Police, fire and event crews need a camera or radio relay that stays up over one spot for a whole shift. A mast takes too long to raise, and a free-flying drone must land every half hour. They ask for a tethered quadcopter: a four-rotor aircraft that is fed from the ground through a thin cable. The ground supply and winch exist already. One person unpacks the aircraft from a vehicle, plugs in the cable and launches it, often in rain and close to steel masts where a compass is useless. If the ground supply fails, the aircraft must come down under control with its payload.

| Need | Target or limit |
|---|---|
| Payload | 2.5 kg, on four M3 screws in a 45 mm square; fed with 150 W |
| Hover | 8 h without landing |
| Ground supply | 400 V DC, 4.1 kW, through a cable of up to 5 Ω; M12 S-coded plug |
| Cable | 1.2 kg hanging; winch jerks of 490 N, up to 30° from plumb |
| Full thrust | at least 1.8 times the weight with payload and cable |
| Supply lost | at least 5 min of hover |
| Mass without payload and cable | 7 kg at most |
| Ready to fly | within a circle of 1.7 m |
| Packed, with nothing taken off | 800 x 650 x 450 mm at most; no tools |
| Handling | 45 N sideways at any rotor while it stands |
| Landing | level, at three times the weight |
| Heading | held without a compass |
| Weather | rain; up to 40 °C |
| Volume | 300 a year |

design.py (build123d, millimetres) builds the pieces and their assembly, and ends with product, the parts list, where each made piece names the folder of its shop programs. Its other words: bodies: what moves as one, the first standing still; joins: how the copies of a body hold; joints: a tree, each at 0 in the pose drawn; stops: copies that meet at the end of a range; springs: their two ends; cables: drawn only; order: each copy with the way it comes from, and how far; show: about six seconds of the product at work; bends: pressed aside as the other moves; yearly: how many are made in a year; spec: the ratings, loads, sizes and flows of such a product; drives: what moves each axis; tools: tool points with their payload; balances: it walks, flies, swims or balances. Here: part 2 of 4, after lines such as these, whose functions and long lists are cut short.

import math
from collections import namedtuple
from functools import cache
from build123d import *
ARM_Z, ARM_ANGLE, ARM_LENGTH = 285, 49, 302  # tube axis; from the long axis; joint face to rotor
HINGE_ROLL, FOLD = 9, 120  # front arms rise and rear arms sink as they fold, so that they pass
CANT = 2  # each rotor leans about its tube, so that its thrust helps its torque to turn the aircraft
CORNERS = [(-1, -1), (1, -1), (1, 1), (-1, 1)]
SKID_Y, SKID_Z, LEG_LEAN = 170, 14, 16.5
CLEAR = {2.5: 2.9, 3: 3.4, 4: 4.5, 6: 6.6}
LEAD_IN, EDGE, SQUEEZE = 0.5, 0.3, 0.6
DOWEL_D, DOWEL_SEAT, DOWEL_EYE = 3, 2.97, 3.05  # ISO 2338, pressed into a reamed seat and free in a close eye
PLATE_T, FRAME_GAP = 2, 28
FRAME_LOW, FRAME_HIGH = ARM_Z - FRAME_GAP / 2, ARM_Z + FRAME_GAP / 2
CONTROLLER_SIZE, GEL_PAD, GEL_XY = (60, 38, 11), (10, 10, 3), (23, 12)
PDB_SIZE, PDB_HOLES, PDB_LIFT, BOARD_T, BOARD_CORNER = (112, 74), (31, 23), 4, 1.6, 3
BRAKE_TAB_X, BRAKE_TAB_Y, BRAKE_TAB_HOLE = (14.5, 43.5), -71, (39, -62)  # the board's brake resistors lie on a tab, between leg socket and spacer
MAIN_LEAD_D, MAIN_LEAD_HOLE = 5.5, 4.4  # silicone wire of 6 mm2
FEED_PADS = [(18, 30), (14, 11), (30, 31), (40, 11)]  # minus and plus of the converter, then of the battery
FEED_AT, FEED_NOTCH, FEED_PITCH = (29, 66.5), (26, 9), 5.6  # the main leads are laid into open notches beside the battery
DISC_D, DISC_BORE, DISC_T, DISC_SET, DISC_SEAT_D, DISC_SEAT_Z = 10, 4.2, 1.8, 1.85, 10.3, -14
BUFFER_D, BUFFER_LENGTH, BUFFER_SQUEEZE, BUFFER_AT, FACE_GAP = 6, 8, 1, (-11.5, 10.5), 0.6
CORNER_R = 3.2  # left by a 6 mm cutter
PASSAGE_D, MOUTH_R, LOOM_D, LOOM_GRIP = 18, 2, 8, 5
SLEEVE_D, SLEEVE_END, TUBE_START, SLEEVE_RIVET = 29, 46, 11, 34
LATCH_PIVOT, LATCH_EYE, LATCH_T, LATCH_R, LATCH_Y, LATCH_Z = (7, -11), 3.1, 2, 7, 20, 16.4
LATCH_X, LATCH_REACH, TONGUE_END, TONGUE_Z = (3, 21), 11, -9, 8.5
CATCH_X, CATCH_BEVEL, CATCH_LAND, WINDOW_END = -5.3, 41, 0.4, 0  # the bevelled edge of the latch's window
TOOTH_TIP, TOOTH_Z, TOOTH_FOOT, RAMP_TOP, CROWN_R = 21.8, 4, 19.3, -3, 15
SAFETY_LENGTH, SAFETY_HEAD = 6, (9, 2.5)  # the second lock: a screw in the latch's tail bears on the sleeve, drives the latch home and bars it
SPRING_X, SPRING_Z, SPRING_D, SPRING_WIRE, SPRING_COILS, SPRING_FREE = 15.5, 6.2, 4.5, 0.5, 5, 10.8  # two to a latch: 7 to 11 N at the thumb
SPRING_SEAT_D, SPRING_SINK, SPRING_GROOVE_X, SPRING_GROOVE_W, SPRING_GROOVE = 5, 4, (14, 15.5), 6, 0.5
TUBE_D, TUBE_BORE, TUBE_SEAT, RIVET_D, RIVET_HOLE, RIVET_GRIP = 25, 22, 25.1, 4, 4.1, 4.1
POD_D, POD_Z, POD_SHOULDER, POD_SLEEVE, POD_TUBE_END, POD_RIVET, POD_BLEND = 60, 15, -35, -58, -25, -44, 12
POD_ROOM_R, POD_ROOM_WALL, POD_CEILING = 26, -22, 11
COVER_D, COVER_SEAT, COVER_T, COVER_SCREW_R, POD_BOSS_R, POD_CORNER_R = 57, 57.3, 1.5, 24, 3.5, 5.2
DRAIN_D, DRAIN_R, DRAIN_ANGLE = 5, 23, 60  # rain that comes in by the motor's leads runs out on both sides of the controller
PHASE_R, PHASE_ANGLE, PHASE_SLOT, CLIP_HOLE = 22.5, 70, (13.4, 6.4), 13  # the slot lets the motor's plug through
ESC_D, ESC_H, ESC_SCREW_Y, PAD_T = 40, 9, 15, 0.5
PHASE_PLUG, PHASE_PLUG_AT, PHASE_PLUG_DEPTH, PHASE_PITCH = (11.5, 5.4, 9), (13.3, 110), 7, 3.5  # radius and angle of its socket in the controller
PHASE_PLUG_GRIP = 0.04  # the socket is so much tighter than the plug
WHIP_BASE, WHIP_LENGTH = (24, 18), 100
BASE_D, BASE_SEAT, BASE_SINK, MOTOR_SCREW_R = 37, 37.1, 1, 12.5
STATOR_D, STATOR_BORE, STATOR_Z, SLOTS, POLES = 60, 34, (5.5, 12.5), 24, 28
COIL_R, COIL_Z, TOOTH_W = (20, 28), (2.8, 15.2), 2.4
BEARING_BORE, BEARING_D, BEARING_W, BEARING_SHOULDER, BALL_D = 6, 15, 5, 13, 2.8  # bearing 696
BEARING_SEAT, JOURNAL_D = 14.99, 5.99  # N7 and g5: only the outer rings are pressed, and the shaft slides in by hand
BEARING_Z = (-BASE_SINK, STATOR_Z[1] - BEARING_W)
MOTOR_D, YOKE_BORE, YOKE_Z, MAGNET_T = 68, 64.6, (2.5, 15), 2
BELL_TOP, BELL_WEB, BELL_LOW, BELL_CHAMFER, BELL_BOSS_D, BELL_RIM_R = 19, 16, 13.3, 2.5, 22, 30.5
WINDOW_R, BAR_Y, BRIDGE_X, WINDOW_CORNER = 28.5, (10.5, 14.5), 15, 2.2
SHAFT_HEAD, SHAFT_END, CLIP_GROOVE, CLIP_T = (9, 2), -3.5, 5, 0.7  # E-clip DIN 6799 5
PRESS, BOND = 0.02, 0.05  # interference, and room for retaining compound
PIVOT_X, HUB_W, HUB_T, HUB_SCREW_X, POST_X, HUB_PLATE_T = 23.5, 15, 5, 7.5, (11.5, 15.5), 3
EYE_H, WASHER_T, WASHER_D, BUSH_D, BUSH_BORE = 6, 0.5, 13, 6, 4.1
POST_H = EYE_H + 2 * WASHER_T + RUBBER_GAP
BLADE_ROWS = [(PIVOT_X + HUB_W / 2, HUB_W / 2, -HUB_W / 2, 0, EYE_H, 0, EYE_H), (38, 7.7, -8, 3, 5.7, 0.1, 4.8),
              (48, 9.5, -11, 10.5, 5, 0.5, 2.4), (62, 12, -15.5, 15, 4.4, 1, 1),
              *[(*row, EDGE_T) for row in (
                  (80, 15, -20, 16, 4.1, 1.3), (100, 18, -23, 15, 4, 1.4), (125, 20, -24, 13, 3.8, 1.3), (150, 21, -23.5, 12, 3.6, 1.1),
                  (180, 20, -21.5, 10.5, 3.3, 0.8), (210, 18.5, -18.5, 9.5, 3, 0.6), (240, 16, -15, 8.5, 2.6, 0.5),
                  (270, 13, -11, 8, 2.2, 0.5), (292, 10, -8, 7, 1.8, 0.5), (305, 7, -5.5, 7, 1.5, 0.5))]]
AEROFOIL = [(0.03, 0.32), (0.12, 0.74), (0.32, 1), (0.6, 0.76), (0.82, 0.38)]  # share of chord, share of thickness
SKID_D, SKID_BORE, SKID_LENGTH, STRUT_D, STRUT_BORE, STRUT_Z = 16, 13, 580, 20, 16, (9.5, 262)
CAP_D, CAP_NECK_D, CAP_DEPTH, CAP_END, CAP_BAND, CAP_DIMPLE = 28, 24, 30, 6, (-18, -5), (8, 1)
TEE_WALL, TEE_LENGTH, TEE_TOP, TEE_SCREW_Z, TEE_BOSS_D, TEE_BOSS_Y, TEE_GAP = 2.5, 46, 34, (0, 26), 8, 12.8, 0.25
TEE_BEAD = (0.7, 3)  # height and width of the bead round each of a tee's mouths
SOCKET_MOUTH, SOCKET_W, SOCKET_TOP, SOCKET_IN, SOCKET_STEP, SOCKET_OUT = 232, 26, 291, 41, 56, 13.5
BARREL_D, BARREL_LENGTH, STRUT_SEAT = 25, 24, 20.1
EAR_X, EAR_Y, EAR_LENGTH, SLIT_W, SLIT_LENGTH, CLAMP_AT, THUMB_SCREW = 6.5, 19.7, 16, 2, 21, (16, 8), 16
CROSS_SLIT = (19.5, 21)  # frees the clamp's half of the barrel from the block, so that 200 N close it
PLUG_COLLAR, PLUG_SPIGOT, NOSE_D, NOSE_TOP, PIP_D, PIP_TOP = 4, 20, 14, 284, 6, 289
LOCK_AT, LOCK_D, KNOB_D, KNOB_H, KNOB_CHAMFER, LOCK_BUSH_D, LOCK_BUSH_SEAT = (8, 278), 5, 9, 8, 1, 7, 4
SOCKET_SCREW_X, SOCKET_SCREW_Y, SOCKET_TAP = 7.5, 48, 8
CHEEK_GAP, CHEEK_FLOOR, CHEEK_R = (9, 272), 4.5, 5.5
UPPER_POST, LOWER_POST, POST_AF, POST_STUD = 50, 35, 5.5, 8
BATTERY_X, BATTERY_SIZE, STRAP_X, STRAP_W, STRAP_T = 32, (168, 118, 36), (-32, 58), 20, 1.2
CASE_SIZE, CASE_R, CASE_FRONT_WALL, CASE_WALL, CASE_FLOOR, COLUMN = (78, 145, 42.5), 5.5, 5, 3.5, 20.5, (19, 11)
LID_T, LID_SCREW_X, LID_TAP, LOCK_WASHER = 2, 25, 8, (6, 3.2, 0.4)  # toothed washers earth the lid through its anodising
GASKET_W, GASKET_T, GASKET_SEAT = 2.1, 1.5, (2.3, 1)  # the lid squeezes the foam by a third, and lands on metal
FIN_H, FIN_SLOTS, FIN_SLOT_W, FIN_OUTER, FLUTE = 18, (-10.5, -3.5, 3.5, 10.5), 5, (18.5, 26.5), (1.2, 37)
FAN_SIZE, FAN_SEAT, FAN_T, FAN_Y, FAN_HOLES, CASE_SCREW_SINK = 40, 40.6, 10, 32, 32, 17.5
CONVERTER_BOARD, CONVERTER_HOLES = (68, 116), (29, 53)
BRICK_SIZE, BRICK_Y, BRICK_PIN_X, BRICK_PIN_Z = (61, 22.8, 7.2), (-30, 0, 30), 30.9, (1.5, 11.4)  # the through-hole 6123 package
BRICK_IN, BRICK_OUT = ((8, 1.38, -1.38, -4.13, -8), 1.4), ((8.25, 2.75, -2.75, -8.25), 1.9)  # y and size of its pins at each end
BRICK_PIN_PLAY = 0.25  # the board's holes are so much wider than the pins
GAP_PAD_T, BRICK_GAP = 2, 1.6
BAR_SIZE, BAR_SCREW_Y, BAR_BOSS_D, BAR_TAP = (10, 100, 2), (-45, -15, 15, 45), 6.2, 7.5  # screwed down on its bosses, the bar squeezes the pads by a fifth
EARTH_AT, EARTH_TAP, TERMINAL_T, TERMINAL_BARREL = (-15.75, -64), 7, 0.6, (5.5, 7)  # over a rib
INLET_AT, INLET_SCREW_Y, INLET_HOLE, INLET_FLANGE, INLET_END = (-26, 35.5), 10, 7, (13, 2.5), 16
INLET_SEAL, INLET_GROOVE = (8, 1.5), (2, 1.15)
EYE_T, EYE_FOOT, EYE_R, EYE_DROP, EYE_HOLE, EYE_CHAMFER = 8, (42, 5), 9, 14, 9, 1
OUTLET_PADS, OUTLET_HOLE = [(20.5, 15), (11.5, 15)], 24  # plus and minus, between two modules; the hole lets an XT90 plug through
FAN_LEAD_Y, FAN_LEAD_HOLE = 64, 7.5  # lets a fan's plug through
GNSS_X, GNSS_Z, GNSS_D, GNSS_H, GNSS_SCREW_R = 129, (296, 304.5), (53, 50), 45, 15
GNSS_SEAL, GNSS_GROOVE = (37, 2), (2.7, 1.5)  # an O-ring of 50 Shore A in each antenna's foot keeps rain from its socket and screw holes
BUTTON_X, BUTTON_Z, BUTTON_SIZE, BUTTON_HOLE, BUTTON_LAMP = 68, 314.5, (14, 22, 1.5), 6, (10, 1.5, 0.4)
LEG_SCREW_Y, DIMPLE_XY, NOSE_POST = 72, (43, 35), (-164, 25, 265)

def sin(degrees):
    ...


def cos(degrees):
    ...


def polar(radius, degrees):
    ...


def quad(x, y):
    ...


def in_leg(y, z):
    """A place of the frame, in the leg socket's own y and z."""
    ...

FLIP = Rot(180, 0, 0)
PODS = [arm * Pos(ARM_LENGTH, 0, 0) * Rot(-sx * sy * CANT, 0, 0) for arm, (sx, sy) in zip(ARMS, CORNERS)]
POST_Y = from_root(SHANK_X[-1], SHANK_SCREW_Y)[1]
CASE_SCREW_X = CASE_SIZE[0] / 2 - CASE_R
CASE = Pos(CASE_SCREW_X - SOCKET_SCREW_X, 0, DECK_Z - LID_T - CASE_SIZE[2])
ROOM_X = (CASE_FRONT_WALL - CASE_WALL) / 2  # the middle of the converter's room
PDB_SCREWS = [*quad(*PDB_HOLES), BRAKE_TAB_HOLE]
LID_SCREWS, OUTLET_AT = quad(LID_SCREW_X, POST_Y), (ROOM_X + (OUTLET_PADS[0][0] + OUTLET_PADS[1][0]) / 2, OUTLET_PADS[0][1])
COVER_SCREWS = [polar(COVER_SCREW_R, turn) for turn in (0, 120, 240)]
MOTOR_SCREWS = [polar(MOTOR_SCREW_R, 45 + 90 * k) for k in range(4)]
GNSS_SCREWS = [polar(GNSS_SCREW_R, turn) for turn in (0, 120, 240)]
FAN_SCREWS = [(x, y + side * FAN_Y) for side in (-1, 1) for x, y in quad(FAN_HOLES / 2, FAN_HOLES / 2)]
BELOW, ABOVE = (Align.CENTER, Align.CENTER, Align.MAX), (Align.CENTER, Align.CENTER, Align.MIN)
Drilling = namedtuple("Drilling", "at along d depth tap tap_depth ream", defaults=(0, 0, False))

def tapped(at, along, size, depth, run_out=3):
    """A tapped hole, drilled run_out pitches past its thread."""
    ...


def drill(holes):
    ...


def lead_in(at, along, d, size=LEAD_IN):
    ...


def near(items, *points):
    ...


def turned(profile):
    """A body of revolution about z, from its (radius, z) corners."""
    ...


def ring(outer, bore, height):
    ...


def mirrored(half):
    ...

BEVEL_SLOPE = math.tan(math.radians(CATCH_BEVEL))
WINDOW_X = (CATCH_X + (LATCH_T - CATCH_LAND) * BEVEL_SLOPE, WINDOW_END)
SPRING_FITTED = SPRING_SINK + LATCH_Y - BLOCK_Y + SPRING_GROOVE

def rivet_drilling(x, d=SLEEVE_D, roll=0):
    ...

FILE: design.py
LATCH_DRILLING = [Drilling((*LATCH_PIVOT, LATCH_Z + LATCH_T), (0, 0, -1), LATCH_EYE, 2 * (LATCH_Z + LATCH_T), ream=True),
                  tapped((SPRING_X, -LATCH_Y - LATCH_T, 0), (0, 1, 0), 3, LATCH_T, 0)]
LATCH_CORNER, TONGUE_CORNER, QUENCH_R, WINDOW_Z = 4, 2, 0.6, TOOTH_Z + 1
BEVEL_DEPTH, BEVEL_Z = LATCH_T - CATCH_LAND / 2, TOOTH_Z + 0.2
BEVEL_R = BEVEL_DEPTH * BEVEL_SLOPE


def make_latch():
    with BuildPart() as latch:
        with BuildSketch(Plane.YZ.offset(LATCH_X[0])):
            with Locations((-LATCH_Y - LATCH_T, 0)):
                RectangleRounded(50, 2 * (LATCH_Z + LATCH_T), LATCH_R + LATCH_T, align=(Align.MIN, Align.CENTER))
            with Locations((-LATCH_Y, 0)):
                RectangleRounded(60, 2 * LATCH_Z, LATCH_R, align=(Align.MIN, Align.CENTER), mode=Mode.SUBTRACT)
        extrude(amount=LATCH_X[1] - LATCH_X[0])
        with BuildSketch():
            with Locations((LATCH_X[0], LATCH_REACH)):
                RectangleRounded(LATCH_X[1] - LATCH_X[0], 50, LATCH_CORNER, align=(Align.MIN, Align.MAX))
        extrude(amount=LATCH_Z + LATCH_T, both=True, mode=Mode.INTERSECT)
        with BuildSketch(Plane.XZ.offset(LATCH_Y)) as tongue:
            with Locations((TONGUE_END, 0)):
                Rectangle(LATCH_X[0] - TONGUE_END, 2 * TONGUE_Z, align=(Align.MIN, Align.CENTER))
            fillet(tongue.vertices().group_by(Axis.X)[0], TONGUE_CORNER)
            with Locations((LATCH_X[0], 0)):
                Rectangle(LATCH_T, 2 * (LATCH_Z - LATCH_R), align=(Align.MIN, Align.CENTER))
            fillet(near(tongue.vertices(), (LATCH_X[0], TONGUE_Z), (LATCH_X[0], -TONGUE_Z)), QUENCH_R)
            with Locations((WINDOW_X[0], 0)):
                RectangleRounded(WINDOW_X[1] - WINDOW_X[0], 2 * WINDOW_Z, QUENCH_R, align=(Align.MIN, Align.CENTER), mode=Mode.SUBTRACT)
        extrude(amount=LATCH_T)
        with BuildSketch(Plane.XZ.offset(LATCH_Y)):
            with Locations((CATCH_X + BEVEL_R, 0)):
                SlotCenterToCenter(2 * BEVEL_Z, 2 * BEVEL_R, rotation=90)
        extrude(amount=BEVEL_DEPTH - 0.1, taper=CATCH_BEVEL, mode=Mode.SUBTRACT)
        with BuildSketch(Plane.XZ.offset(LATCH_Y)):  # the springs' ends slide in these seats as the latch turns
            with Locations(*[(sum(SPRING_GROOVE_X) / 2, side * SPRING_Z) for side in (-1, 1)]):
                SlotCenterToCenter(SPRING_GROOVE_X[1] - SPRING_GROOVE_X[0], SPRING_GROOVE_W)
        extrude(amount=SPRING_GROOVE, mode=Mode.SUBTRACT)
        drill(LATCH_DRILLING)
    return latch.part


def make_latch_spring():
    return ring(SPRING_D, SPRING_D - 2 * SPRING_WIRE, SPRING_FITTED)


# ================================================================ arm and motor

TUBE_END = ARM_LENGTH + POD_TUBE_END


def tube_drilling(corner):
    """Each corner has a tube of its own, whose rivet holes give the hinge its roll and the pod its cant."""
    sx, sy = corner
    return rivet_drilling(SLEEVE_RIVET, TUBE_D, -sy * HINGE_ROLL) + rivet_drilling(ARM_LENGTH + POD_RIVET, TUBE_D, -sx * sy * CANT)


def arm_tube(corner):
    with BuildPart() as tube:
        with BuildSketch(Plane.YZ.offset(TUBE_START)):
            Circle(TUBE_D / 2)
            Circle(TUBE_BORE / 2, mode=Mode.SUBTRACT)
        extrude(amount=TUBE_END - TUBE_START)
        drill(tube_drilling(corner))
    return tube.part


def make_left_arm_tube():
    return arm_tube(CORNERS[0])


def make_rear_left_arm_tube():
    return arm_tube(CORNERS[1])


def make_rear_right_arm_tube():
    return arm_tube(CORNERS[2])


def make_right_arm_tube():
    return arm_tube(CORNERS[3])


COVER_DRILLING = [tapped((*at, COVER_T - POD_Z), (0, 0, 1), 2.5, 6) for at in COVER_SCREWS]
CEILING_DRILLING = [Drilling((*at, POD_CEILING), (0, 0, 1), d, POD_Z - POD_CEILING) for at, d in (((0, 0), CLIP_HOLE), *[(at, CLEAR[3]) for at in MOTOR_SCREWS])]
PHASE_WAY = Rot(0, 0, PHASE_ANGLE) * Pos(PHASE_R, 0, 0)


def make_motor_pod():
    with BuildPart() as pod:
        with BuildSketch():
            Circle(POD_D / 2)
            cheek = math.degrees(math.atan2(POD_Z, POD_SHOULDER) - math.acos(POD_D / 2 / math.hypot(POD_Z, POD_SHOULDER)))
            Polygon(*mirrored([polar(POD_D / 2, cheek), (POD_SHOULDER, POD_Z)]), align=None)
        extrude(amount=POD_Z, both=True)
        with BuildSketch():  # the corners blend into the sleeve
            Polygon((POD_SHOULDER, POD_Z), (POD_SHOULDER + POD_BLEND, POD_Z + POD_BLEND), (POD_SHOULDER, POD_Z + POD_BLEND), align=None)
        revolve(axis=Axis.X, mode=Mode.SUBTRACT)
        with BuildSketch(Plane.YZ.offset(POD_SHOULDER)):
            Circle(SLEEVE_D / 2)
        extrude(amount=POD_SLEEVE - POD_SHOULDER)
        with BuildSketch(Plane.XY.offset(POD_CEILING)) as room:
            Circle(POD_ROOM_R)
            with Locations((POD_ROOM_WALL, 0)):
                Rectangle(10, POD_D, align=(Align.MAX, Align.CENTER), mode=Mode.SUBTRACT)
            with Locations(*COVER_SCREWS):
                Circle(POD_BOSS_R, mode=Mode.SUBTRACT)
            offset(amount=-POD_CORNER_R)
            offset(amount=POD_CORNER_R)
        extrude(amount=-POD_CEILING - POD_Z, mode=Mode.SUBTRACT)
        with BuildSketch(Plane(PHASE_WAY).offset(POD_CEILING)):
            SlotOverall(*PHASE_SLOT, rotation=90)
        extrude(amount=POD_Z - POD_CEILING, mode=Mode.SUBTRACT)
        drill([Drilling((0, 0, -POD_Z), (0, 0, 1), COVER_SEAT, COVER_T), Drilling((0, 0, POD_Z), (0, 0, -1), BASE_SEAT, BASE_SINK),
               Drilling((POD_SLEEVE, 0, 0), (1, 0, 0), TUBE_SEAT, POD_TUBE_END - POD_SLEEVE), Drilling((POD_SLEEVE, 0, 0), (1, 0, 0), PASSAGE_D, -POD_SLEEVE),
               *CEILING_DRILLING, *COVER_DRILLING, *rivet_drilling(POD_RIVET)])
        lead_in((POD_SLEEVE, 0, 0), (1, 0, 0), TUBE_SEAT)
        lead_in((0, 0, POD_Z), (0, 0, -1), BASE_SEAT, 0.3)
    return pod.part


COVER_HOLES = [((0, 0), CLEAR[6]), *[((0, side * ESC_SCREW_Y), CLEAR[3]) for side in (-1, 1)], *[(at, CLEAR[2.5]) for at in COVER_SCREWS],
               *[(polar(DRAIN_R, side * DRAIN_ANGLE), DRAIN_D) for side in (-1, 1)]]


def make_pod_cover():
    with BuildPart() as cover:
        Cylinder(COVER_D / 2, COVER_T, align=ABOVE)
        drill([Drilling((*at, 0), (0, 0, 1), d, COVER_T) for at, d in COVER_HOLES])  # on one arm the middle hole takes the rod antenna
    return cover.part


BASE_DRILLING = [*[tapped((*at, -BASE_SINK), (0, 0, 1), 3, 7) for at in MOTOR_SCREWS],
                 *[Drilling((*polar(MOTOR_SCREW_R, 90 * k), -BASE_SINK), (0, 0, 1), 6, STATOR_Z[1] + BASE_SINK) for k in range(4)]]
STATOR_SEAT_R = (STATOR_BORE - BOND) / 2
BASE_OUTSIDE = [(BASE_D / 2 - 0.3, -BASE_SINK), (BASE_D / 2, 0.3 - BASE_SINK), (BASE_D / 2, STATOR_Z[0]), (STATOR_SEAT_R, STATOR_Z[0]),
                (STATOR_SEAT_R, STATOR_Z[1] - LEAD_IN), (STATOR_SEAT_R - LEAD_IN, STATOR_Z[1])]


def make_motor_base():
    seat, land = BEARING_SEAT / 2, BEARING_SHOULDER / 2
    with BuildPart() as base:
        add(turned([*BASE_OUTSIDE, (seat, STATOR_Z[1]), (seat, BEARING_Z[1]), (land, BEARING_Z[1]), (land, BEARING_Z[0] + BEARING_W),
                    (seat, BEARING_Z[0] + BEARING_W), (seat, -BASE_SINK)]))
        lead_in((0, 0, STATOR_Z[1]), (0, 0, -1), BEARING_SEAT, EDGE)
        lead_in((0, 0, -BASE_SINK), (0, 0, 1), BEARING_SEAT, EDGE)
        drill(BASE_DRILLING)
    return base.part


BELL_SPIGOT_R = YOKE_BORE / 2 - 0.03
BELL_DRILLING = [tapped((side * HUB_SCREW_X, 0, BELL_LOW), (0, 0, 1), 3, BELL_TOP - BELL_LOW, 0) for side in (-1, 1)]


def make_motor_bell():
    outer, bore = MOTOR_D / 2, BEARING_BORE / 2
    with BuildPart() as bell:
        add(turned([(bore, BELL_TOP), (bore, BELL_LOW), (BELL_BOSS_D / 2, BELL_LOW),
                    (BELL_BOSS_D / 2, BELL_WEB), (BELL_RIM_R, BELL_WEB), (BELL_RIM_R, BELL_LOW), (BELL_SPIGOT_R, BELL_LOW), (BELL_SPIGOT_R, YOKE_Z[1]),
                    (outer, YOKE_Z[1]), (outer, BELL_TOP - BELL_CHAMFER), (outer - BELL_CHAMFER, BELL_TOP)]))
        with BuildSketch(Plane.XY.offset(BELL_WEB)) as windows:
            Circle(WINDOW_R)
            with Locations((0, sum(BAR_Y) / 2), (0, -sum(BAR_Y) / 2)):
                Rectangle(MOTOR_D, BAR_Y[1] - BAR_Y[0], mode=Mode.SUBTRACT)
            Rectangle(2 * BRIDGE_X, 2 * BAR_Y[0], mode=Mode.SUBTRACT)
            fillet(windows.vertices().filter_by(lambda v: abs(v.Y) > 1), WINDOW_CORNER)
        extrude(amount=BELL_TOP - BELL_WEB, mode=Mode.SUBTRACT)
        drill(BELL_DRILLING)
        lead_in((0, 0, BELL_TOP), (0, 0, -1), BEARING_BORE, 0.3)
    return bell.part


CLIP_Z, GROOVE_W = BEARING_Z[0] - CLIP_T, CLIP_T + 0.05
SHAFT_HEAD_D, SHAFT_TOP = SHAFT_HEAD[0] - 0.06, BELL_TOP + SHAFT_HEAD[1]


def make_motor_shaft():
    head, journal, seat, groove = SHAFT_HEAD_D / 2, JOURNAL_D / 2, (BEARING_BORE + PRESS) / 2, BEARING_Z[0] - GROOVE_W
    return turned([(0, SHAFT_END), (journal - LEAD_IN, SHAFT_END), (journal, SHAFT_END + LEAD_IN), (journal, groove), (CLIP_GROOVE / 2, groove),
                   (CLIP_GROOVE / 2, BEARING_Z[0]), (journal, BEARING_Z[0]), (journal, BELL_LOW), (seat, BELL_LOW), (seat, BELL_TOP),
                   (head, BELL_TOP), (head, SHAFT_TOP - LEAD_IN), (head - LEAD_IN, SHAFT_TOP), (0, SHAFT_TOP)])


HUB_DRILLING = [Drilling((0, 0, HUB_T), (0, 0, -1), SHAFT_HEAD[0], HUB_T, ream=True),
                *[Drilling((side * HUB_SCREW_X, 0, HUB_T), (0, 0, -1), CLEAR[3], HUB_T) for side in (-1, 1)],
                *[tapped((side * PIVOT_X, 0, HUB_T), (0, 0, -1), 4, HUB_T, 0) for side in (-1, 1)]]


def make_propeller_hub():
    with BuildPart() as hub:
        with BuildSketch():
            SlotCenterToCenter(2 * PIVOT_X, HUB_W)
        extrude(amount=HUB_T)
        with BuildSketch(Plane.XY.offset(HUB_T)):
            with Locations(*[(side * sum(POST_X) / 2, 0) for side in (-1, 1)]):
                SlotOverall(HUB_W, POST_X[1] - POST_X[0], rotation=90)
        extrude(amount=POST_H)
        drill(HUB_DRILLING)
    return hub.part


HUB_PLATE_HOLES = [((side * x, 0), d) for side in (-1, 1) for x, d in ((PIVOT_X, 4.2), (HUB_SCREW_X, 6.5))]


def make_hub_plate():
    with BuildPart() as strap:
        with BuildSketch():
            SlotCenterToCenter(2 * PIVOT_X, HUB_W)
        extrude(amount=HUB_PLATE_T)
        drill([Drilling((*at, 0), (0, 0, 1), d, HUB_PLATE_T) for at, d in HUB_PLATE_HOLES])
    return strap.part


def make_blade_sleeve():
    return ring(BUSH_D, BUSH_BORE, POST_H)


def chord_point(row, y, above=0):
    """The place at y on a blade section's chord line, or so far above it."""
    radius, leading, trailing, twist, _, rise, _ = row
    return Vector(radius - PIVOT_X, y, rise + (y - (leading + trailing) / 2) * math.tan(math.radians(twist)) + above)


def blade_section(row):
    _, leading, trailing, _, thickness, _, edge = row
    sides = []
    for side, share in ((1, 0.78), (-1, 0.22)):
        stations = [(0, 0), *AEROFOIL, (1, 0)]
        sides.append([chord_point(row, leading + (trailing - leading) * u, side * (edge / 2 + (thickness - edge) * share * t)) for u, t in stations])
    steps = [math.sqrt(u) for u, _ in stations]
    return Wire([Edge.make_spline(sides[0], parameters=steps), Edge.make_line(sides[0][-1], sides[1][-1]),
                 Edge.make_spline(sides[1], parameters=steps), Edge.make_line(sides[1][0], sides[0][0])])


@cache
def make_ccw_blade():
    """Turns anticlockwise seen from above; the origin is its pivot."""
    with BuildPart() as blade:
        add(Solid.make_loft([blade_section(row) for row in BLADE_ROWS]))
        with BuildSketch():
            Circle(HUB_W / 2)
            Rectangle(HUB_W / 2, HUB_W, align=(Align.MIN, Align.CENTER))
        extrude(amount=EYE_H / 2, both=True)
        Cylinder((BUSH_D + 0.2) / 2, EYE_H, mode=Mode.SUBTRACT)
    return blade.part


def make_cw_blade():
    with BuildPart() as blade:
        add(make_ccw_blade())
        mirror(about=Plane.XZ, mode=Mode.REPLACE)
    return blade.part


# ================================================================ legs

def socket_drilling():
    up = Vector(0, sin(LEG_LEAN), cos(LEG_LEAN))
    rows = [(SOCKET_SCREW_Y, FRAME_LOW, up), (POST_Y, FRAME_LOW, up), (SOCKET_SCREW_Y, FRAME_HIGH, -up), (LEG_SCREW_Y, SOCKET_TOP, -up)]
    return [tapped((side * SOCKET_SCREW_X, *in_leg(y, z)), way, 3, SOCKET_TAP) for y, z, way in rows for side in (-1, 1)]


LOCK_Z = LOCK_AT[1] - SOCKET_MOUTH
SHOULDER_Z = STRUT_Z[1] + PLUG_COLLAR
STRUT_SEAT_BORE = Drilling((0, 0, 0), (0, 0, 1), STRUT_SEAT, SHOULDER_Z - SOCKET_MOUTH)
NOSE_BORE, PIP_BORE = Drilling((0, 0, 0), (0, 0, 1), NOSE_D + 0.1, NOSE_TOP + 0.5 - SOCKET_MOUTH), Drilling((0, 0, 0), (0, 0, 1), PIP_D + 0.5, 68)
LOCK_DRILLING = [Drilling((-SOCKET_W / 2, LOCK_AT[0], LOCK_Z), (1, 0, 0), LOCK_D + 0.1, SOCKET_W),
                 Drilling((-SOCKET_W / 2, LOCK_AT[0], LOCK_Z), (1, 0, 0), LOCK_BUSH_D, LOCK_BUSH_SEAT + 1, ream=True)]
CLAMP_DRILLING = [Drilling((-EAR_X, *CLAMP_AT), (1, 0, 0), CLEAR[3], EAR_X - SLIT_W / 2), tapped((EAR_X, *CLAMP_AT), (-1, 0, 0), 3, EAR_X - SLIT_W / 2, 0)]


def make_leg_socket():
    inner, top = in_leg(SOCKET_IN, FRAME_LOW), in_leg(SOCKET_STEP, SOCKET_TOP)
    slope = math.tan(math.radians(LEG_LEAN))
    heel = (-SOCKET_OUT, inner[1] - (-SOCKET_OUT - inner[0]) * slope)
    brow = (SOCKET_OUT, top[1] - (SOCKET_OUT - top[0]) * slope)
    with BuildPart() as socket:
        with BuildSketch(Plane.YZ) as side_view:
            Polygon(inner, heel, (-SOCKET_OUT, BARREL_LENGTH), (SOCKET_OUT, BARREL_LENGTH), brow, top,
                    in_leg(SOCKET_STEP, FRAME_HIGH), in_leg(SOCKET_IN, FRAME_HIGH), align=None)
            fillet(near(side_view.vertices(), heel, top), CORNER_R)
            fillet(near(side_view.vertices(), brow), CHEEK_R)
        extrude(amount=SOCKET_W / 2, both=True)
        with BuildSketch() as barrel:
            Circle(BARREL_D / 2)
            Rectangle(2 * EAR_X, EAR_Y, align=(Align.CENTER, Align.MIN))
            fillet(barrel.vertices().filter_by(lambda v: 0 < v.Y < BARREL_D / 2), 2.7)
        extrude(amount=BARREL_LENGTH)
        with BuildSketch(Plane.YZ) as relief:
            Polygon((EAR_Y + 1, EAR_LENGTH - 3), (EAR_Y + 1, BARREL_LENGTH + 1), (SOCKET_OUT, BARREL_LENGTH + 1), (SOCKET_OUT, EAR_LENGTH + 4), align=None)
            fillet(near(relief.vertices(), (SOCKET_OUT, EAR_LENGTH + 4)), CORNER_R)
        extrude(amount=SOCKET_W / 2, both=True, mode=Mode.SUBTRACT)
        with BuildSketch(Plane.XZ.offset(-STRUT_D / 2 + 1)):
            SlotOverall(2 * SLIT_LENGTH, SLIT_W, rotation=90)
        extrude(amount=-EAR_Y, mode=Mode.SUBTRACT)
        with Locations((0, 0, CROSS_SLIT[0])):
            Box(SOCKET_W, EAR_Y, CROSS_SLIT[1] - CROSS_SLIT[0], align=(Align.CENTER, Align.MIN, Align.MIN), mode=Mode.SUBTRACT)
        with BuildSketch(Plane.XZ.offset(-CHEEK_FLOOR)):
            with Locations((0, CHEEK_GAP[1] - SOCKET_MOUTH)):
                RectangleRounded(CHEEK_GAP[0], 30, 1.7, align=(Align.CENTER, Align.MIN))
        extrude(amount=-EAR_Y, mode=Mode.SUBTRACT)
        drill([STRUT_SEAT_BORE, NOSE_BORE, PIP_BORE, *LOCK_DRILLING, *CLAMP_DRILLING, *socket_drilling()])
        lead_in((0, 0, 0), (0, 0, 1), STRUT_SEAT)
    return socket.part


PLUG_OUTSIDE = [(STRUT_BORE / 2 - 0.05 - LEAD_IN, STRUT_Z[1] - PLUG_SPIGOT), (STRUT_BORE / 2 - 0.05, STRUT_Z[1] - PLUG_SPIGOT + LEAD_IN),
                (STRUT_BORE / 2 - 0.05, STRUT_Z[1]), (STRUT_D / 2, STRUT_Z[1]), (STRUT_D / 2, SHOULDER_Z - 0.8), (STRUT_D / 2 - 0.8, SHOULDER_Z),
                (NOSE_D / 2, SHOULDER_Z), (NOSE_D / 2, NOSE_TOP - 0.8), (NOSE_D / 2 - 0.8, NOSE_TOP), (PIP_D / 2, NOSE_TOP),
                (PIP_D / 2, PIP_TOP - LEAD_IN), (PIP_D / 2 - LEAD_IN, PIP_TOP)]
PLUG_HOLLOW = Drilling((0, 0, STRUT_Z[1] - PLUG_SPIGOT), (0, 0, 1), 10, PLUG_SPIGOT - 2)
PLUG_NOTCH_D = LOCK_D + 0.2


def make_leg_plug():
    with BuildPart() as plug:
        add(turned([(0, PLUG_OUTSIDE[0][1]), *PLUG_OUTSIDE, (0, PIP_TOP)]))  # its tip shows in the socket when the leg is home
        drill([PLUG_HOLLOW])
        with BuildSketch(Plane.YZ):
            with Locations((LOCK_AT[0] + 5, LOCK_AT[1])):
                SlotCenterToCenter(10, PLUG_NOTCH_D)
        extrude(amount=NOSE_D, both=True, mode=Mode.SUBTRACT)
    return plug.part


LOCK_SHANK, LOCK_LENGTH = SOCKET_W - LOCK_BUSH_SEAT - 2, SOCKET_W + 5
KNOB_TOP = [(KNOB_D / 2, KNOB_H - KNOB_CHAMFER), (KNOB_D / 2 - KNOB_CHAMFER, KNOB_H)]
LOCK_PIN_OUTSIDE = [(1.5, -LOCK_LENGTH), (2, LEAD_IN - LOCK_LENGTH), (2, -LOCK_SHANK), (LOCK_D / 2 - EDGE, -LOCK_SHANK),
                    (LOCK_D / 2, EDGE - LOCK_SHANK), (LOCK_D / 2, 0), (KNOB_D / 2, 0)]
BUSH_SPIGOT_R = (LOCK_BUSH_D + 2 * PRESS) / 2
LOCK_BUSH_OUTSIDE = [(BUSH_SPIGOT_R - EDGE, -LOCK_BUSH_SEAT), (BUSH_SPIGOT_R, EDGE - LOCK_BUSH_SEAT), (BUSH_SPIGOT_R, 0), (KNOB_D / 2, 0)]


def make_lock_pin():
    return turned([(0, -LOCK_LENGTH), *LOCK_PIN_OUTSIDE, *KNOB_TOP, (0, KNOB_H)])


def make_lock_bush():
    return turned([(2, -LOCK_BUSH_SEAT), *LOCK_BUSH_OUTSIDE, *KNOB_TOP, (2, KNOB_H)])


def cross_drilling(d, z):
    return [Drilling((0, side * d / 2, z), (0, -side, 0), CLEAR[3], 3) for side in (-1, 1)]


def make_strut():
    with BuildPart() as strut:
        with Locations((0, 0, STRUT_Z[0])):
            add(ring(STRUT_D, STRUT_BORE, STRUT_Z[1] - STRUT_Z[0]))
        drill(cross_drilling(STRUT_D, TEE_SCREW_Z[1]))
    return strut.part


def make_skid():
    with BuildPart() as skid:
        with BuildSketch(Plane.YZ):
            Circle(SKID_D / 2)
            Circle(SKID_BORE / 2, mode=Mode.SUBTRACT)
        extrude(amount=SKID_LENGTH / 2, both=True)
        drill(cross_drilling(SKID_D, TEE_SCREW_Z[0]))
    return skid.part


def tee_room():
    """What the skid and the strut take of a tee."""
    with BuildPart() as room:
        Cylinder(SKID_D / 2, TEE_LENGTH + 10, rotation=(0, 90, 0))
        with Locations((0, 0, STRUT_Z[0])):
            Cylinder(STRUT_D / 2, TEE_TOP, align=ABOVE)
    return room.part

def make_tee_half():
    with BuildPart() as tee:
        skid_r, strut_r, end = SKID_D / 2 + TEE_WALL, STRUT_D / 2 + TEE_WALL, TEE_LENGTH / 2
        high, wide = TEE_BEAD
        bead = lambda radius, mouth: [(radius, mouth - wide - high), (radius + high, mouth - wide), (radius + high, mouth - 0.3), (0, mouth)]
        with BuildSketch():
            half = [(x, radius) for radius, x in bead(skid_r, end)]
            Polygon(*half[::-1], *[(-x, radius) for x, radius in half], align=None)
        revolve(axis=Axis.X)
        add(turned([(0, 3), (skid_r - 2, 3), (strut_r, STRUT_Z[0]), *bead(strut_r, TEE_TOP)]))
        with BuildSketch(Plane.XZ.offset(-TEE_BOSS_Y)):
            with Locations(*[(0, z) for z in TEE_SCREW_Z]):
                Circle(TEE_BOSS_D / 2)
        extrude(amount=5, taper=-3)
        add(tee_room(), mode=Mode.SUBTRACT)
        split(bisect_by=Plane.XZ.offset(-TEE_GAP), keep=Keep.BOTTOM)
        with Locations(*[Pos(0, TEE_BOSS_Y, z) * Rot(90, 0, 0) for z in TEE_SCREW_Z]):
            Cone(CLEAR[3] / 2 + 0.1, CLEAR[3] / 2, 6, align=ABOVE, mode=Mode.SUBTRACT)
    return tee.part


CAP_BORE = SKID_D - 0.6


def make_skid_cap():
    """The origin is the end of the skid, which lies toward -z."""
    outer, neck, (low, high), (dimple, sunk) = CAP_D / 2, CAP_NECK_D / 2, CAP_BAND, CAP_DIMPLE
    shoulder = lambda z, away: [(neck + 0.2, z), (outer - LEAD_IN, z), (outer, z - away * LEAD_IN)]
    with BuildPart() as cap:
        with BuildSketch(Plane.XZ) as section:
            Polygon((0, 0), (CAP_BORE / 2, 0), (CAP_BORE / 2, 1 - CAP_DEPTH), (CAP_BORE / 2 + 1, -CAP_DEPTH), (neck - 1, -CAP_DEPTH), (neck, 1 - CAP_DEPTH),
                    *shoulder(low, -1), *shoulder(high, 1)[::-1], (neck, CAP_END), (dimple / 2, CAP_END), (dimple / 2 - sunk, CAP_END - sunk), (0, CAP_END - sunk), align=None)
            fillet(near(section.vertices(), (neck, CAP_END)), 3)
        revolve(axis=Axis.Z)
    return cap.part


# ================================================================ converter

CASE_H, FAN_TAP, EYE_TAP, BOARD_TAP = CASE_SIZE[2], 7, 9, 6
CASE_FRONT = -CASE_SIZE[0] / 2
BAR_Z = CASE_FLOOR + BRICK_GAP + BRICK_SIZE[2]
LEDGE_Z = BAR_Z + BAR_SIZE[2]  # the board lies on four ledges and on the bar
BOARD_BOSSES, BAR_BOSSES = [(ROOM_X + x, y) for x, y in quad(*CONVERTER_HOLES)], [(ROOM_X, y) for y in BAR_SCREW_Y]
BRICK_PINS = [((side * BRICK_PIN_X, y), d) for side, (row, d) in ((-1, BRICK_IN), (1, BRICK_OUT)) for y in row]
BRICK_HOLES = [(at, d + BRICK_PIN_PLAY) for at, d in BRICK_PINS]
FLUTE_X, FLUTE_Z = [-sum(FIN_OUTER) / 2, *FIN_SLOTS, sum(FIN_OUTER) / 2], (FIN_H - FIN_SLOT_W, FLUTE[1])
CASE_FRONT_DRILLING = [Drilling((CASE_FRONT, *INLET_AT), (1, 0, 0), INLET_HOLE, CASE_FRONT_WALL),
                       *[tapped((CASE_FRONT, INLET_AT[0] + side * INLET_SCREW_Y, INLET_AT[1]), (1, 0, 0), 3, CASE_FRONT_WALL, 0) for side in (-1, 1)]]
EYE_SCREWS = [(side * FAN_HOLES / 2, 0) for side in (-1, 1)]
CASE_SINKS = [Drilling((*at, 0), (0, 0, 1), 6.5, CASE_SCREW_SINK) for at in quad(CASE_SCREW_X, POST_Y)]
CASE_DRILLING = [*[Drilling((*at, CASE_H), (0, 0, -1), CLEAR[3], CASE_H - CASE_SCREW_SINK) for at in quad(CASE_SCREW_X, POST_Y)],
                 *[tapped((*at, CASE_H), (0, 0, -1), 3, LID_TAP) for at in LID_SCREWS], *[tapped((*at, BAR_Z), (0, 0, -1), 3, BAR_TAP) for at in BAR_BOSSES],
                 *[tapped((*at, LEDGE_Z), (0, 0, -1), 3, BOARD_TAP) for at in BOARD_BOSSES], tapped((*EARTH_AT, CASE_FLOOR), (0, 0, -1), 3, EARTH_TAP),
                 *[tapped((*at, FAN_T), (0, 0, 1), 3, FAN_TAP) for at in FAN_SCREWS], *[tapped((*at, 0), (0, 0, 1), 3, EYE_TAP) for at in EYE_SCREWS]]
FAN_LEAD_DRILLING = [Drilling((FIN_SLOTS[-1], side * FAN_LEAD_Y, CASE_FLOOR), (0, 0, -1), FAN_LEAD_HOLE, CASE_FLOOR - FIN_H + 1) for side in (-1, 1)]


def case_room(beyond=0):
    """The outline inside the converter's walls, round its corner columns, or one so far beyond it."""
    length, width, _ = CASE_SIZE
    with BuildSketch(mode=Mode.PRIVATE) as room:
        with Locations((ROOM_X, 0)):
            Rectangle(length - CASE_FRONT_WALL - CASE_WALL, width - 2 * CASE_WALL)
        with Locations(*quad(length / 2, width / 2)):
            RectangleRounded(2 * COLUMN[0], 2 * COLUMN[1], 3, mode=Mode.SUBTRACT)
        offset(amount=-CORNER_R)
        offset(amount=CORNER_R + beyond)
    return room.sketch


def make_converter_case():
    length, width, _ = CASE_SIZE
    with BuildPart() as case:
        with BuildSketch():
            RectangleRounded(length, width, CASE_R)
        extrude(amount=CASE_H)
        extrude(Pos(0, 0, CASE_H - GASKET_SEAT[1]) * case_room(GASKET_SEAT[0]), CASE_H, mode=Mode.SUBTRACT)
        extrude(Pos(0, 0, LEDGE_Z) * case_room(), CASE_H, mode=Mode.SUBTRACT)
        with BuildSketch(Plane.XY.offset(CASE_FLOOR)):
            add(case_room())
            for x, y in BOARD_BOSSES:
                with Locations((x + math.copysign(10, x), y + math.copysign(10, y))):
                    RectangleRounded(28, 28, 4, mode=Mode.SUBTRACT)
            offset(amount=-CORNER_R)
            offset(amount=CORNER_R)
        extrude(amount=LEDGE_Z - CASE_FLOOR, mode=Mode.SUBTRACT)
        with Locations(*[(*at, CASE_FLOOR) for at in BAR_BOSSES]):
            Cylinder(BAR_BOSS_D / 2, BAR_Z - CASE_FLOOR, align=ABOVE)
        with BuildSketch() as channels:
            with Locations(*[(x, 0) for x in FIN_SLOTS]):
                Rectangle(FIN_SLOT_W, width + 2)
            with Locations(*[(side * sum(FIN_OUTER) / 2, 0) for side in (-1, 1)]):
                Rectangle(FIN_OUTER[1] - FIN_OUTER[0], width + 2)
            with Locations((ROOM_X, 0)):
                RectangleRounded(length - CASE_FRONT_WALL - CASE_WALL, width - 2 * COLUMN[1] - 4, CORNER_R)
                with Locations((-ROOM_X, 0)):
                    Rectangle(2 * FIN_OUTER[0], width + 2, mode=Mode.SUBTRACT)
            with Locations(*[(x, 0) for x in FIN_SLOTS]):
                Rectangle(FIN_SLOT_W, width + 2)
        extrude(amount=FIN_H, mode=Mode.SUBTRACT)
        with BuildSketch():
            with Locations((0, FAN_Y), (0, -FAN_Y)):
                Rectangle(2 * FIN_OUTER[0] + 2, FAN_SEAT)
        extrude(amount=FAN_T, mode=Mode.SUBTRACT)
        for side in (-1, 1):  # the fins run on up the ends as ribs
            with BuildSketch(Plane.XZ.offset(side * width / 2)):
                with Locations(*[(x, sum(FLUTE_Z) / 2) for x in FLUTE_X]):
                    SlotCenterToCenter(FLUTE_Z[1] - FLUTE_Z[0], FIN_SLOT_W, rotation=90)
            extrude(amount=-side * FLUTE[0], mode=Mode.SUBTRACT)
        drill([*CASE_SINKS, *CASE_DRILLING, *FAN_LEAD_DRILLING, *CASE_FRONT_DRILLING])
    return case.part


LID_HOLES = [*[(at, CLEAR[3]) for at in quad(CASE_SCREW_X, POST_Y) + LID_SCREWS], (OUTLET_AT, OUTLET_HOLE)]


def make_converter_lid():
    with BuildPart() as lid:
        with BuildSketch():
            RectangleRounded(*CASE_SIZE[:2], CASE_R)
        extrude(amount=LID_T)
        drill([Drilling((*at, 0), (0, 0, 1), d, LID_T) for at, d in LID_HOLES])
    return lid.part


def make_lid_gasket():
    with BuildPart() as gasket:
        with BuildSketch():
            add(case_room(GASKET_W))
            add(case_room(), mode=Mode.SUBTRACT)
        extrude(amount=GASKET_T)
    return gasket.part


BAR_HOLES = [((0, y), CLEAR[3]) for y in BAR_SCREW_Y]


def make_module_bar():
    with BuildPart() as bar:
        with BuildSketch():
            RectangleRounded(*BAR_SIZE[:2], 2)
        extrude(amount=BAR_SIZE[2])
        drill([Drilling((*at, 0), (0, 0, 1), d, BAR_SIZE[2]) for at, d in BAR_HOLES])
    return bar.part


EYE_BORE = Drilling((0, -EYE_DROP, EYE_T / 2), (0, 0, -1), EYE_HOLE, EYE_T)
EYE_DRILLING = [Drilling((x, -EYE_FOOT[1], 0), (0, 1, 0), CLEAR[3], EYE_FOOT[1]) for x, _ in EYE_SCREWS]


def make_tether_eye():
    """Takes the tether's pull off its plug. It lies flat here, with its foot on y = 0."""
    with BuildPart() as eye:
        with BuildSketch() as outline:
            Rectangle(*EYE_FOOT, align=(Align.CENTER, Align.MAX))
            Rectangle(2 * EYE_R, EYE_DROP, align=(Align.CENTER, Align.MAX))
            with Locations((0, -EYE_DROP)):
                Circle(EYE_R)
            fillet(near(outline.vertices(), (EYE_R, -EYE_FOOT[1]), (-EYE_R, -EYE_FOOT[1])), CORNER_R)
        extrude(amount=EYE_T / 2, both=True)
        drill([EYE_BORE, *EYE_DRILLING])
        for side in (-1, 1):
            lead_in((0, -EYE_DROP, side * EYE_T / 2), (0, 0, -side), EYE_HOLE, EYE_CHAMFER)
    return eye.part


CONVERTER_SCREWS = [*quad(*CONVERTER_HOLES), *[(0, y) for y in BAR_SCREW_Y]]
CONVERTER_CORNERS, PDB_CORNERS = (quad(length / 2, width / 2) for length, width in (CONVERTER_BOARD, PDB_SIZE))
PDB_CORNERS[1:1] = [(BRAKE_TAB_X[0], -PDB_SIZE[1] / 2), *[(x, BRAKE_TAB_Y) for x in BRAKE_TAB_X], (BRAKE_TAB_X[1], -PDB_SIZE[1] / 2)]


def bare_board(corners, screws, leads):
    with BuildPart() as board:
        with BuildSketch() as outline:
            Polygon(*corners, align=None)
            fillet(outline.vertices(), BOARD_CORNER)
        extrude(amount=BOARD_T)
        drill([Drilling((*at, 0), (0, 0, 1), d, BOARD_T) for at, d in [*[(at, 3.2) for at in screws], *leads]])
    return board.part


def make_distribution_board():
    return bare_board(PDB_CORNERS, PDB_SCREWS, [(at, MAIN_LEAD_HOLE) for at in FEED_PADS])


def make_converter_board():
    pins = [((x, y + middle), hole) for middle in BRICK_Y for (x, y), hole in BRICK_HOLES]
    return bare_board(CONVERTER_CORNERS, CONVERTER_SCREWS, [*pins, *[(at, MAIN_LEAD_HOLE) for at in OUTLET_PADS]])


# ================================================================ bought parts

BUTTON_HEAD = {2.5: (4.7, 1.4, 1.5), 3: (5.7, 1.65, 2), 4: (7.6, 2.2, 2.5)}  # ISO 7380: across, high, key
CAP_HEAD = {2.5: (4.5, 2.5, 2), 3: (5.5, 3, 2.5)}  # ISO 4762


@cache
def make_screw(size, length, button=True):
    across, high, key = (BUTTON_HEAD if button else CAP_HEAD)[size]
    crown = [(across / 2, 0.15 * high), (0.45 * across, 0.4 * high), (0.22 * across + 0.1, high)] if button else [(across / 2, 0.9 * high), (0.45 * across, high)]
    with BuildPart() as screw:
        add(turned([(0, -length), (0.38 * size, -length), (size / 2, 0.12 * size - length), (size / 2, 0), (across / 2, 0), *crown, (0, high)]))
        with BuildSketch(Plane.XY.offset(high)):
            RegularPolygon(key / 2, 6, major_radius=False)
        extrude(amount=-0.6 * high, mode=Mode.SUBTRACT)
    return screw.part


def make_nut(size, flats, high, collar=0):
    with BuildPart() as nut:
        with BuildSketch():
            RegularPolygon(flats / 2, 6, major_radius=False)
        extrude(amount=high)
        if collar:
            Cylinder(0.45 * flats, high + collar, align=ABOVE)
        Cylinder(size / 2, high + collar, align=ABOVE, mode=Mode.SUBTRACT)
    return nut.part


def make_rivet():
    # A blind rivet, set from outside; drawn as a solid one
    dome = [(3.5, 0), (3, 1.1), (1.8, 2), (0, 2.4)]
    return turned([*dome[::-1], (RIVET_D / 2, 0), (RIVET_D / 2, -RIVET_GRIP), *[(r, -RIVET_GRIP - z) for r, z in dome]])


def make_thumb_screw():
    return turned([(0, -THUMB_SCREW), (1.2, -THUMB_SCREW), (1.5, EDGE - THUMB_SCREW), (1.5, 0), (3, 0), (3, 5), (6, 5), (6, 7.5), (0, 7.5)])


def make_dowel(length):
    radius = DOWEL_D / 2
    return turned([(0, 0), (radius - EDGE, 0), (radius, EDGE), (radius, length - EDGE), (radius - EDGE, length), (0, length)])


def make_disc_springs():
    # Three nested discs are drawn as one, as they are set
    cone = DISC_SET - DISC_T
    return turned([(DISC_BORE / 2, cone), (DISC_D / 2, 0), (DISC_D / 2, DISC_T), (DISC_BORE / 2, DISC_SET)])


def make_safety_screw():
    head, high = SAFETY_HEAD[0] / 2, SAFETY_HEAD[1]
    return turned([(0, -SAFETY_LENGTH), (1.2, -SAFETY_LENGTH), (1.5, EDGE - SAFETY_LENGTH), (1.5, 0), (head, 0), (head, high - EDGE), (head - EDGE, high), (0, high)])


def make_buffer():
    radius = BUFFER_D / 2
    return turned([(0, 0), (radius - EDGE, 0), (radius, EDGE), (radius, BUFFER_LENGTH - EDGE), (radius - EDGE, BUFFER_LENGTH), (0, BUFFER_LENGTH)])


def make_earth_terminal():
    reach, high = TERMINAL_BARREL
    with BuildPart() as terminal:
        with BuildSketch():
            with Locations((reach / 2, 0)):
                SlotCenterToCenter(reach, 6)
            Circle(1.6, mode=Mode.SUBTRACT)
        extrude(amount=TERMINAL_T)
        with Locations((reach, 0, 0)):
            Cylinder(1.6, high, align=ABOVE)
    return terminal.part


def make_standoff(length):
    with BuildPart() as post:
        with BuildSketch():
            RegularPolygon(POST_AF / 2, 6, major_radius=False)
        extrude(amount=-length)
        Cylinder(1.5, POST_STUD, align=ABOVE)
        drill([Drilling((0, 0, -length), (0, 0, 1), 3, POST_STUD + 1)])
    return post.part


def make_clip():
    with BuildPart() as clip:
        add(ring(11, CLIP_GROOVE, CLIP_T))
        Box(6, CLIP_GROOVE - 0.9, CLIP_T, align=(Align.MIN, Align.CENTER, Align.MIN), mode=Mode.SUBTRACT)
    return clip.part


def make_grommet(hole, bore, wall, rim=2.5):
    lip = hole / 2 + rim
    return turned([(bore / 2, -1.5), (lip, -1.5), (lip, 0), (hole / 2, 0), (hole / 2, wall), (lip, wall), (lip, wall + 1.5), (bore / 2, wall + 1.5)])


def make_lid_grommet():
    """Seals and grips the two output leads, so that no pull reaches their solder."""
    with BuildPart() as grommet:
        add(make_grommet(OUTLET_HOLE + 2 * SQUEEZE, 0, LID_T, 1.4))
        with Locations(*[(ROOM_X + x - OUTLET_AT[0], 0) for x, _ in OUTLET_PADS]):
            Cylinder(MAIN_LEAD_D / 2, 10, mode=Mode.SUBTRACT)
    return grommet.part


def make_bung(hole, depth, bores):
    """A slit rubber plug that grips its leads, each a (place, diameter). Its flange stands on z = 0."""
    radius = hole / 2 + SQUEEZE
    with BuildPart() as bung:
        add(turned([(0, -depth), (hole / 2 - EDGE, -depth), (radius, 1 - depth), (radius, 0), (radius + 0.4, 0), (radius + 0.4, 1.5), (0, 1.5)]))
        drill([Drilling((*at, -depth), (0, 0, 1), d, depth + 1.5) for at, d in bores])
    return bung.part


FEED_LANES = [FEED_PITCH * (n - 1.5) for n in range(4)]


def make_feed_grommet():
    with BuildPart() as grommet:
        for z, high, lip in ((-1.5, 1.5, 3), (0, PLATE_T, 0), (PLATE_T, 1.5, 3)):
            with BuildSketch(Plane.XY.offset(z)):
                SlotOverall(FEED_NOTCH[0] + lip, FEED_NOTCH[1] + lip)
            extrude(amount=high)
        with BuildSketch():
            SlotCenterToCenter(2 * FEED_LANES[-1], FEED_PITCH)
        extrude(amount=2 * PLATE_T, both=True, mode=Mode.SUBTRACT)
    return grommet.part


@cache
def make_stator_core():
    with BuildPart() as core:
        with BuildSketch(Plane.XY.offset(STATOR_Z[0])):
            Circle(STATOR_D / 2)
            Circle(STATOR_D / 2 - 1.4, mode=Mode.SUBTRACT)
            with PolarLocations(STATOR_D / 2, SLOTS, start_angle=180 / SLOTS):
                Rectangle(5, 1.6, mode=Mode.SUBTRACT)
            with PolarLocations(sum(COIL_R) / 2, SLOTS):
                Rectangle(COIL_R[1] - COIL_R[0] + 2.4, TOOTH_W)
            Circle(COIL_R[0] - 0.4)
            Circle(STATOR_BORE / 2, mode=Mode.SUBTRACT)
        extrude(amount=STATOR_Z[1] - STATOR_Z[0])
    return core.part


def make_winding():
    with BuildPart() as coil:
        for radius in COIL_R:
            with BuildSketch(Plane.YZ.offset(radius)):
                with Locations((0, sum(COIL_Z) / 2)):
                    SlotOverall(COIL_Z[1] - COIL_Z[0], 2 * math.pi * radius / SLOTS - 0.9, rotation=90)
        loft(ruled=True)
        with Locations((0, 0, STATOR_Z[0])):
            Box(MOTOR_D, TOOTH_W, STATOR_Z[1] - STATOR_Z[0], align=ABOVE, mode=Mode.SUBTRACT)
    with BuildPart() as winding:
        with Locations((0, 0, COIL_Z[0] - 0.6)):
            add(ring(2 * PHASE_R + 3, 2 * PHASE_R - 3, 1.4))  # the phase links
        with PolarLocations(0, SLOTS):
            add(coil.part)
    return winding.part


def make_magnet_ring():
    with BuildPart() as rotor:
        with Locations((0, 0, YOKE_Z[0])):
            add(ring(MOTOR_D, YOKE_BORE, YOKE_Z[1] - YOKE_Z[0]))
        with BuildSketch(Plane.XY.offset(STATOR_Z[0] - 0.5)):
            with PolarLocations(YOKE_BORE / 2 - MAGNET_T, POLES):
                Rectangle(MAGNET_T + 0.2, 5.6, align=(Align.MIN, Align.CENTER))
        extrude(amount=STATOR_Z[1] - STATOR_Z[0] + 1)
    return rotor.part


PHASE_SOCKET = Rot(0, 0, PHASE_PLUG_AT[1]) * Pos(PHASE_PLUG_AT[0], 0, ESC_H - PHASE_PLUG_DEPTH)


def make_phase_plug(less=0):
    """Round at one end and square at the other, so that it goes in one way only."""
    with BuildPart() as plug:
        with BuildSketch() as outline:
            Rectangle(PHASE_PLUG[0] - less, PHASE_PLUG[1] - less)
            fillet(outline.vertices().group_by(Axis.X)[-1], 2.5 - less / 2)
        extrude(amount=PHASE_PLUG[2])
    return plug.part


def esc_disc(high, hole, depth):
    with BuildPart() as disc:
        add(ring(ESC_D, 13, high))
        drill([Drilling((0, side * ESC_SCREW_Y, 0), (0, 0, 1), hole, depth) for side in (-1, 1)])
    return disc.part


def make_esc():
    with BuildPart() as esc:
        add(esc_disc(ESC_H, 3, 5))
        add(PHASE_SOCKET * make_phase_plug(PHASE_PLUG_GRIP), mode=Mode.SUBTRACT)
    return esc.part


def make_gnss_antenna():
    low, high, (groove, sunk) = GNSS_D[0] / 2, GNSS_D[1] / 2, GNSS_GROOVE
    with BuildPart() as antenna:
        add(turned([(0, -7), (4, -7), (4, 0), (low, 0), (low, 6), (low - 0.7, 6.3), (low - 0.7, 7), (low - 0.2, 7.3), (high, GNSS_H - 1.2),
                    (high - 1.2, GNSS_H), (1.5, GNSS_H), (1.2, GNSS_H - 0.4), (0, GNSS_H - 0.4)]))
        add(ring(GNSS_SEAL[0] + 2 * groove, GNSS_SEAL[0], sunk), mode=Mode.SUBTRACT)
        drill([Drilling((*at, 0), (0, 0, 1), 3, 6) for at in GNSS_SCREWS])
    return antenna.part


def make_whip_base():
    across, high = WHIP_BASE
    return turned([(0, 6), (3, 6), (3, 0), (across / 2, 0), (across / 2, 1 - high), (across / 2 - 1, -high), (3, -high), (3, -high - 6), (0, -high - 6)])


def make_whip():
    return turned([(0, -7), (3, -7), (3, 0), (6, 0), (4.2, 3 - WHIP_LENGTH), (3, 0.8 - WHIP_LENGTH), (0, -WHIP_LENGTH)])


def ball_row(play=0):
    """The room that a bearing's balls sweep."""
    return Pos(0, 0, BEARING_W / 2) * Torus((BEARING_D + BEARING_BORE) / 4, BALL_D / 2 + play, mode=Mode.PRIVATE)


def make_outer_ring():
    # Shields and balls are drawn as one with it
    outer, race, shield = BEARING_D / 2, 6.05, 4.5
    with BuildPart() as bearing:
        add(turned([(outer, 0), (outer, BEARING_W), (race, BEARING_W), (race, BEARING_W - 0.3), (shield, BEARING_W - 0.3), (shield, 0.3), (race, 0.3), (race, 0)]))
        add(ball_row())
    return bearing.part


def make_inner_ring():
    with BuildPart() as bearing:
        add(ring(8.9, BEARING_BORE, BEARING_W))
        add(ball_row(0.02), mode=Mode.SUBTRACT)
    return bearing.part


def make_box(size, radius, holes=(), hole=3, depth=6):
    """A cased unit, with holes in its underside."""
    with BuildPart() as unit:
        with BuildSketch():
            RectangleRounded(*size[:2], radius)
        extrude(amount=size[2])
        if holes:
            drill([Drilling((*at, 0), (0, 0, 1), hole, depth) for at in holes])
    return unit.part


def make_button():
    with BuildPart() as button:
        add(make_box(BUTTON_SIZE, 3))
        with BuildSketch(Plane.XY.offset(BUTTON_SIZE[2])):  # the lamp's window
            SlotOverall(*BUTTON_LAMP[:2])
        extrude(amount=-BUTTON_LAMP[2], mode=Mode.SUBTRACT)
    return button.part


def make_controller():
    with BuildPart() as controller:
        add(make_box(CONTROLLER_SIZE, 4))
        chamfer(controller.edges().group_by(Axis.Z)[-1], 1.5)
        with Locations(*[(side * CONTROLLER_SIZE[0] / 2, y, 5) for side in (-1, 1) for y in (-9, 0, 9)]):
            Box(4, 7.5, 4, mode=Mode.SUBTRACT)  # keyed sockets
    return controller.part


def make_battery():
    with BuildPart() as battery:
        Box(*BATTERY_SIZE, align=ABOVE)
        fillet(battery.edges().filter_by(Axis.X), 4)
    return battery.part


def make_strap():
    with BuildPart() as strap:
        with BuildSketch(Plane.YZ) as loop:
            with Locations((0, -PLATE_T)):
                Rectangle(BATTERY_SIZE[1], BATTERY_SIZE[2] + PLATE_T, align=(Align.CENTER, Align.MIN))
            fillet(loop.vertices().group_by(Axis.Y)[-1], 4)
            inside = loop.sketch_local
            offset(amount=STRAP_T)
            add(inside, mode=Mode.SUBTRACT)
        extrude(amount=STRAP_W / 2, both=True)
    return strap.part


def make_brick():
    with BuildPart() as brick:
        Box(*BRICK_SIZE, align=ABOVE)
        for (x, y), d in BRICK_PINS:  # its flat pins are drawn round
            with Locations((x, y, BRICK_PIN_Z[0])):
                Cylinder(d / 2, BRICK_PIN_Z[1] - BRICK_PIN_Z[0], align=ABOVE)
        chamfer(brick.edges().group_by(Axis.Z)[-1], EDGE)
    return brick.part


def make_fan():
    with BuildPart() as fan:
        add(make_box((FAN_SIZE, FAN_SIZE, FAN_T), 4, quad(FAN_HOLES / 2, FAN_HOLES / 2), CLEAR[3], FAN_T))
        Cylinder(FAN_SIZE / 2 - 1, FAN_T, align=ABOVE, mode=Mode.SUBTRACT)
        Cylinder(10, FAN_T, align=ABOVE)
        with Locations(*[Rot(0, 0, 360 / 7 * k) * Pos(14.2, 0, FAN_T / 2) * Rot(50, 0, 0) for k in range(7)]):
            Box(9.8, 8, 0.8)
    return fan.part


def make_tether_socket():
    """The aircraft has the pins, deep in their shroud; the tether's live end has the sleeves, and a coupling nut for the shroud's M12x1 thread."""
    (across, flange), (groove, sunk) = INLET_FLANGE, INLET_GROOVE
    with BuildPart() as socket:
        with BuildSketch():
            SlotCenterToCenter(2 * INLET_SCREW_Y, across)
        extrude(amount=flange)
        Cylinder(6, INLET_END, align=ABOVE)
        Cylinder(INLET_HOLE / 2 - 0.1, CASE_FRONT_WALL, align=BELOW)  # insulates the leads through the wall
        add(ring(INLET_SEAL[0] + 2 * groove, INLET_SEAL[0], sunk), mode=Mode.SUBTRACT)
        drill([*[Drilling((side * INLET_SCREW_Y, 0, 0), (0, 0, 1), CLEAR[3], flange) for side in (-1, 1)], Drilling((0, 0, INLET_END), (0, 0, -1), 10, 10)])
        with Locations(*[(*polar(2.9, 45 + 90 * k), INLET_END - 10) for k in range(4)]):
            Cylinder(0.75, 7, align=ABOVE)
    return socket.part


def make_panel_plug(size, holes):
    # Socket and plug are drawn as one body
    with BuildPart() as plug:
        Box(*size, align=ABOVE)
        chamfer(plug.edges().filter_by(Axis.X).group_by(Axis.Z)[-1], size[2] / 4)
        with BuildSketch():
            SlotCenterToCenter(holes, 8, rotation=90)
        extrude(amount=2)
        drill([Drilling((0, side * holes / 2, 0), (0, 0, 1), CLEAR[3], 2) for side in (-1, 1)])
    return plug.part


# ================================================================ assembly

def at(points, z, place=Location(), turn=Location()):
    return [place * Pos(*point, z) * turn for point in points]


def each(places, *inner):
    return [place * spot for place in places for spot in inner]


def copies(piece, places):
    return [place * piece for place in places]


TOP_FACE, BOTTOM_FACE, PDB_Z = FRAME_HIGH + PLATE_T, FRAME_LOW - PLATE_T, FRAME_LOW + PDB_LIFT
BOTH_SIDES = (Location(), FLIP)
COVERS = each(PODS, Pos(0, 0, -POD_Z))
CASE_FACE = CASE * Location(Plane((CASE_FRONT, 0, 0), x_dir=(0, -1, 0), z_dir=(-1, 0, 0)))
INLET = CASE_FACE * Pos(-INLET_AT[0], INLET_AT[1], 0)
TEES = (Location(), Rot(0, 0, 180))
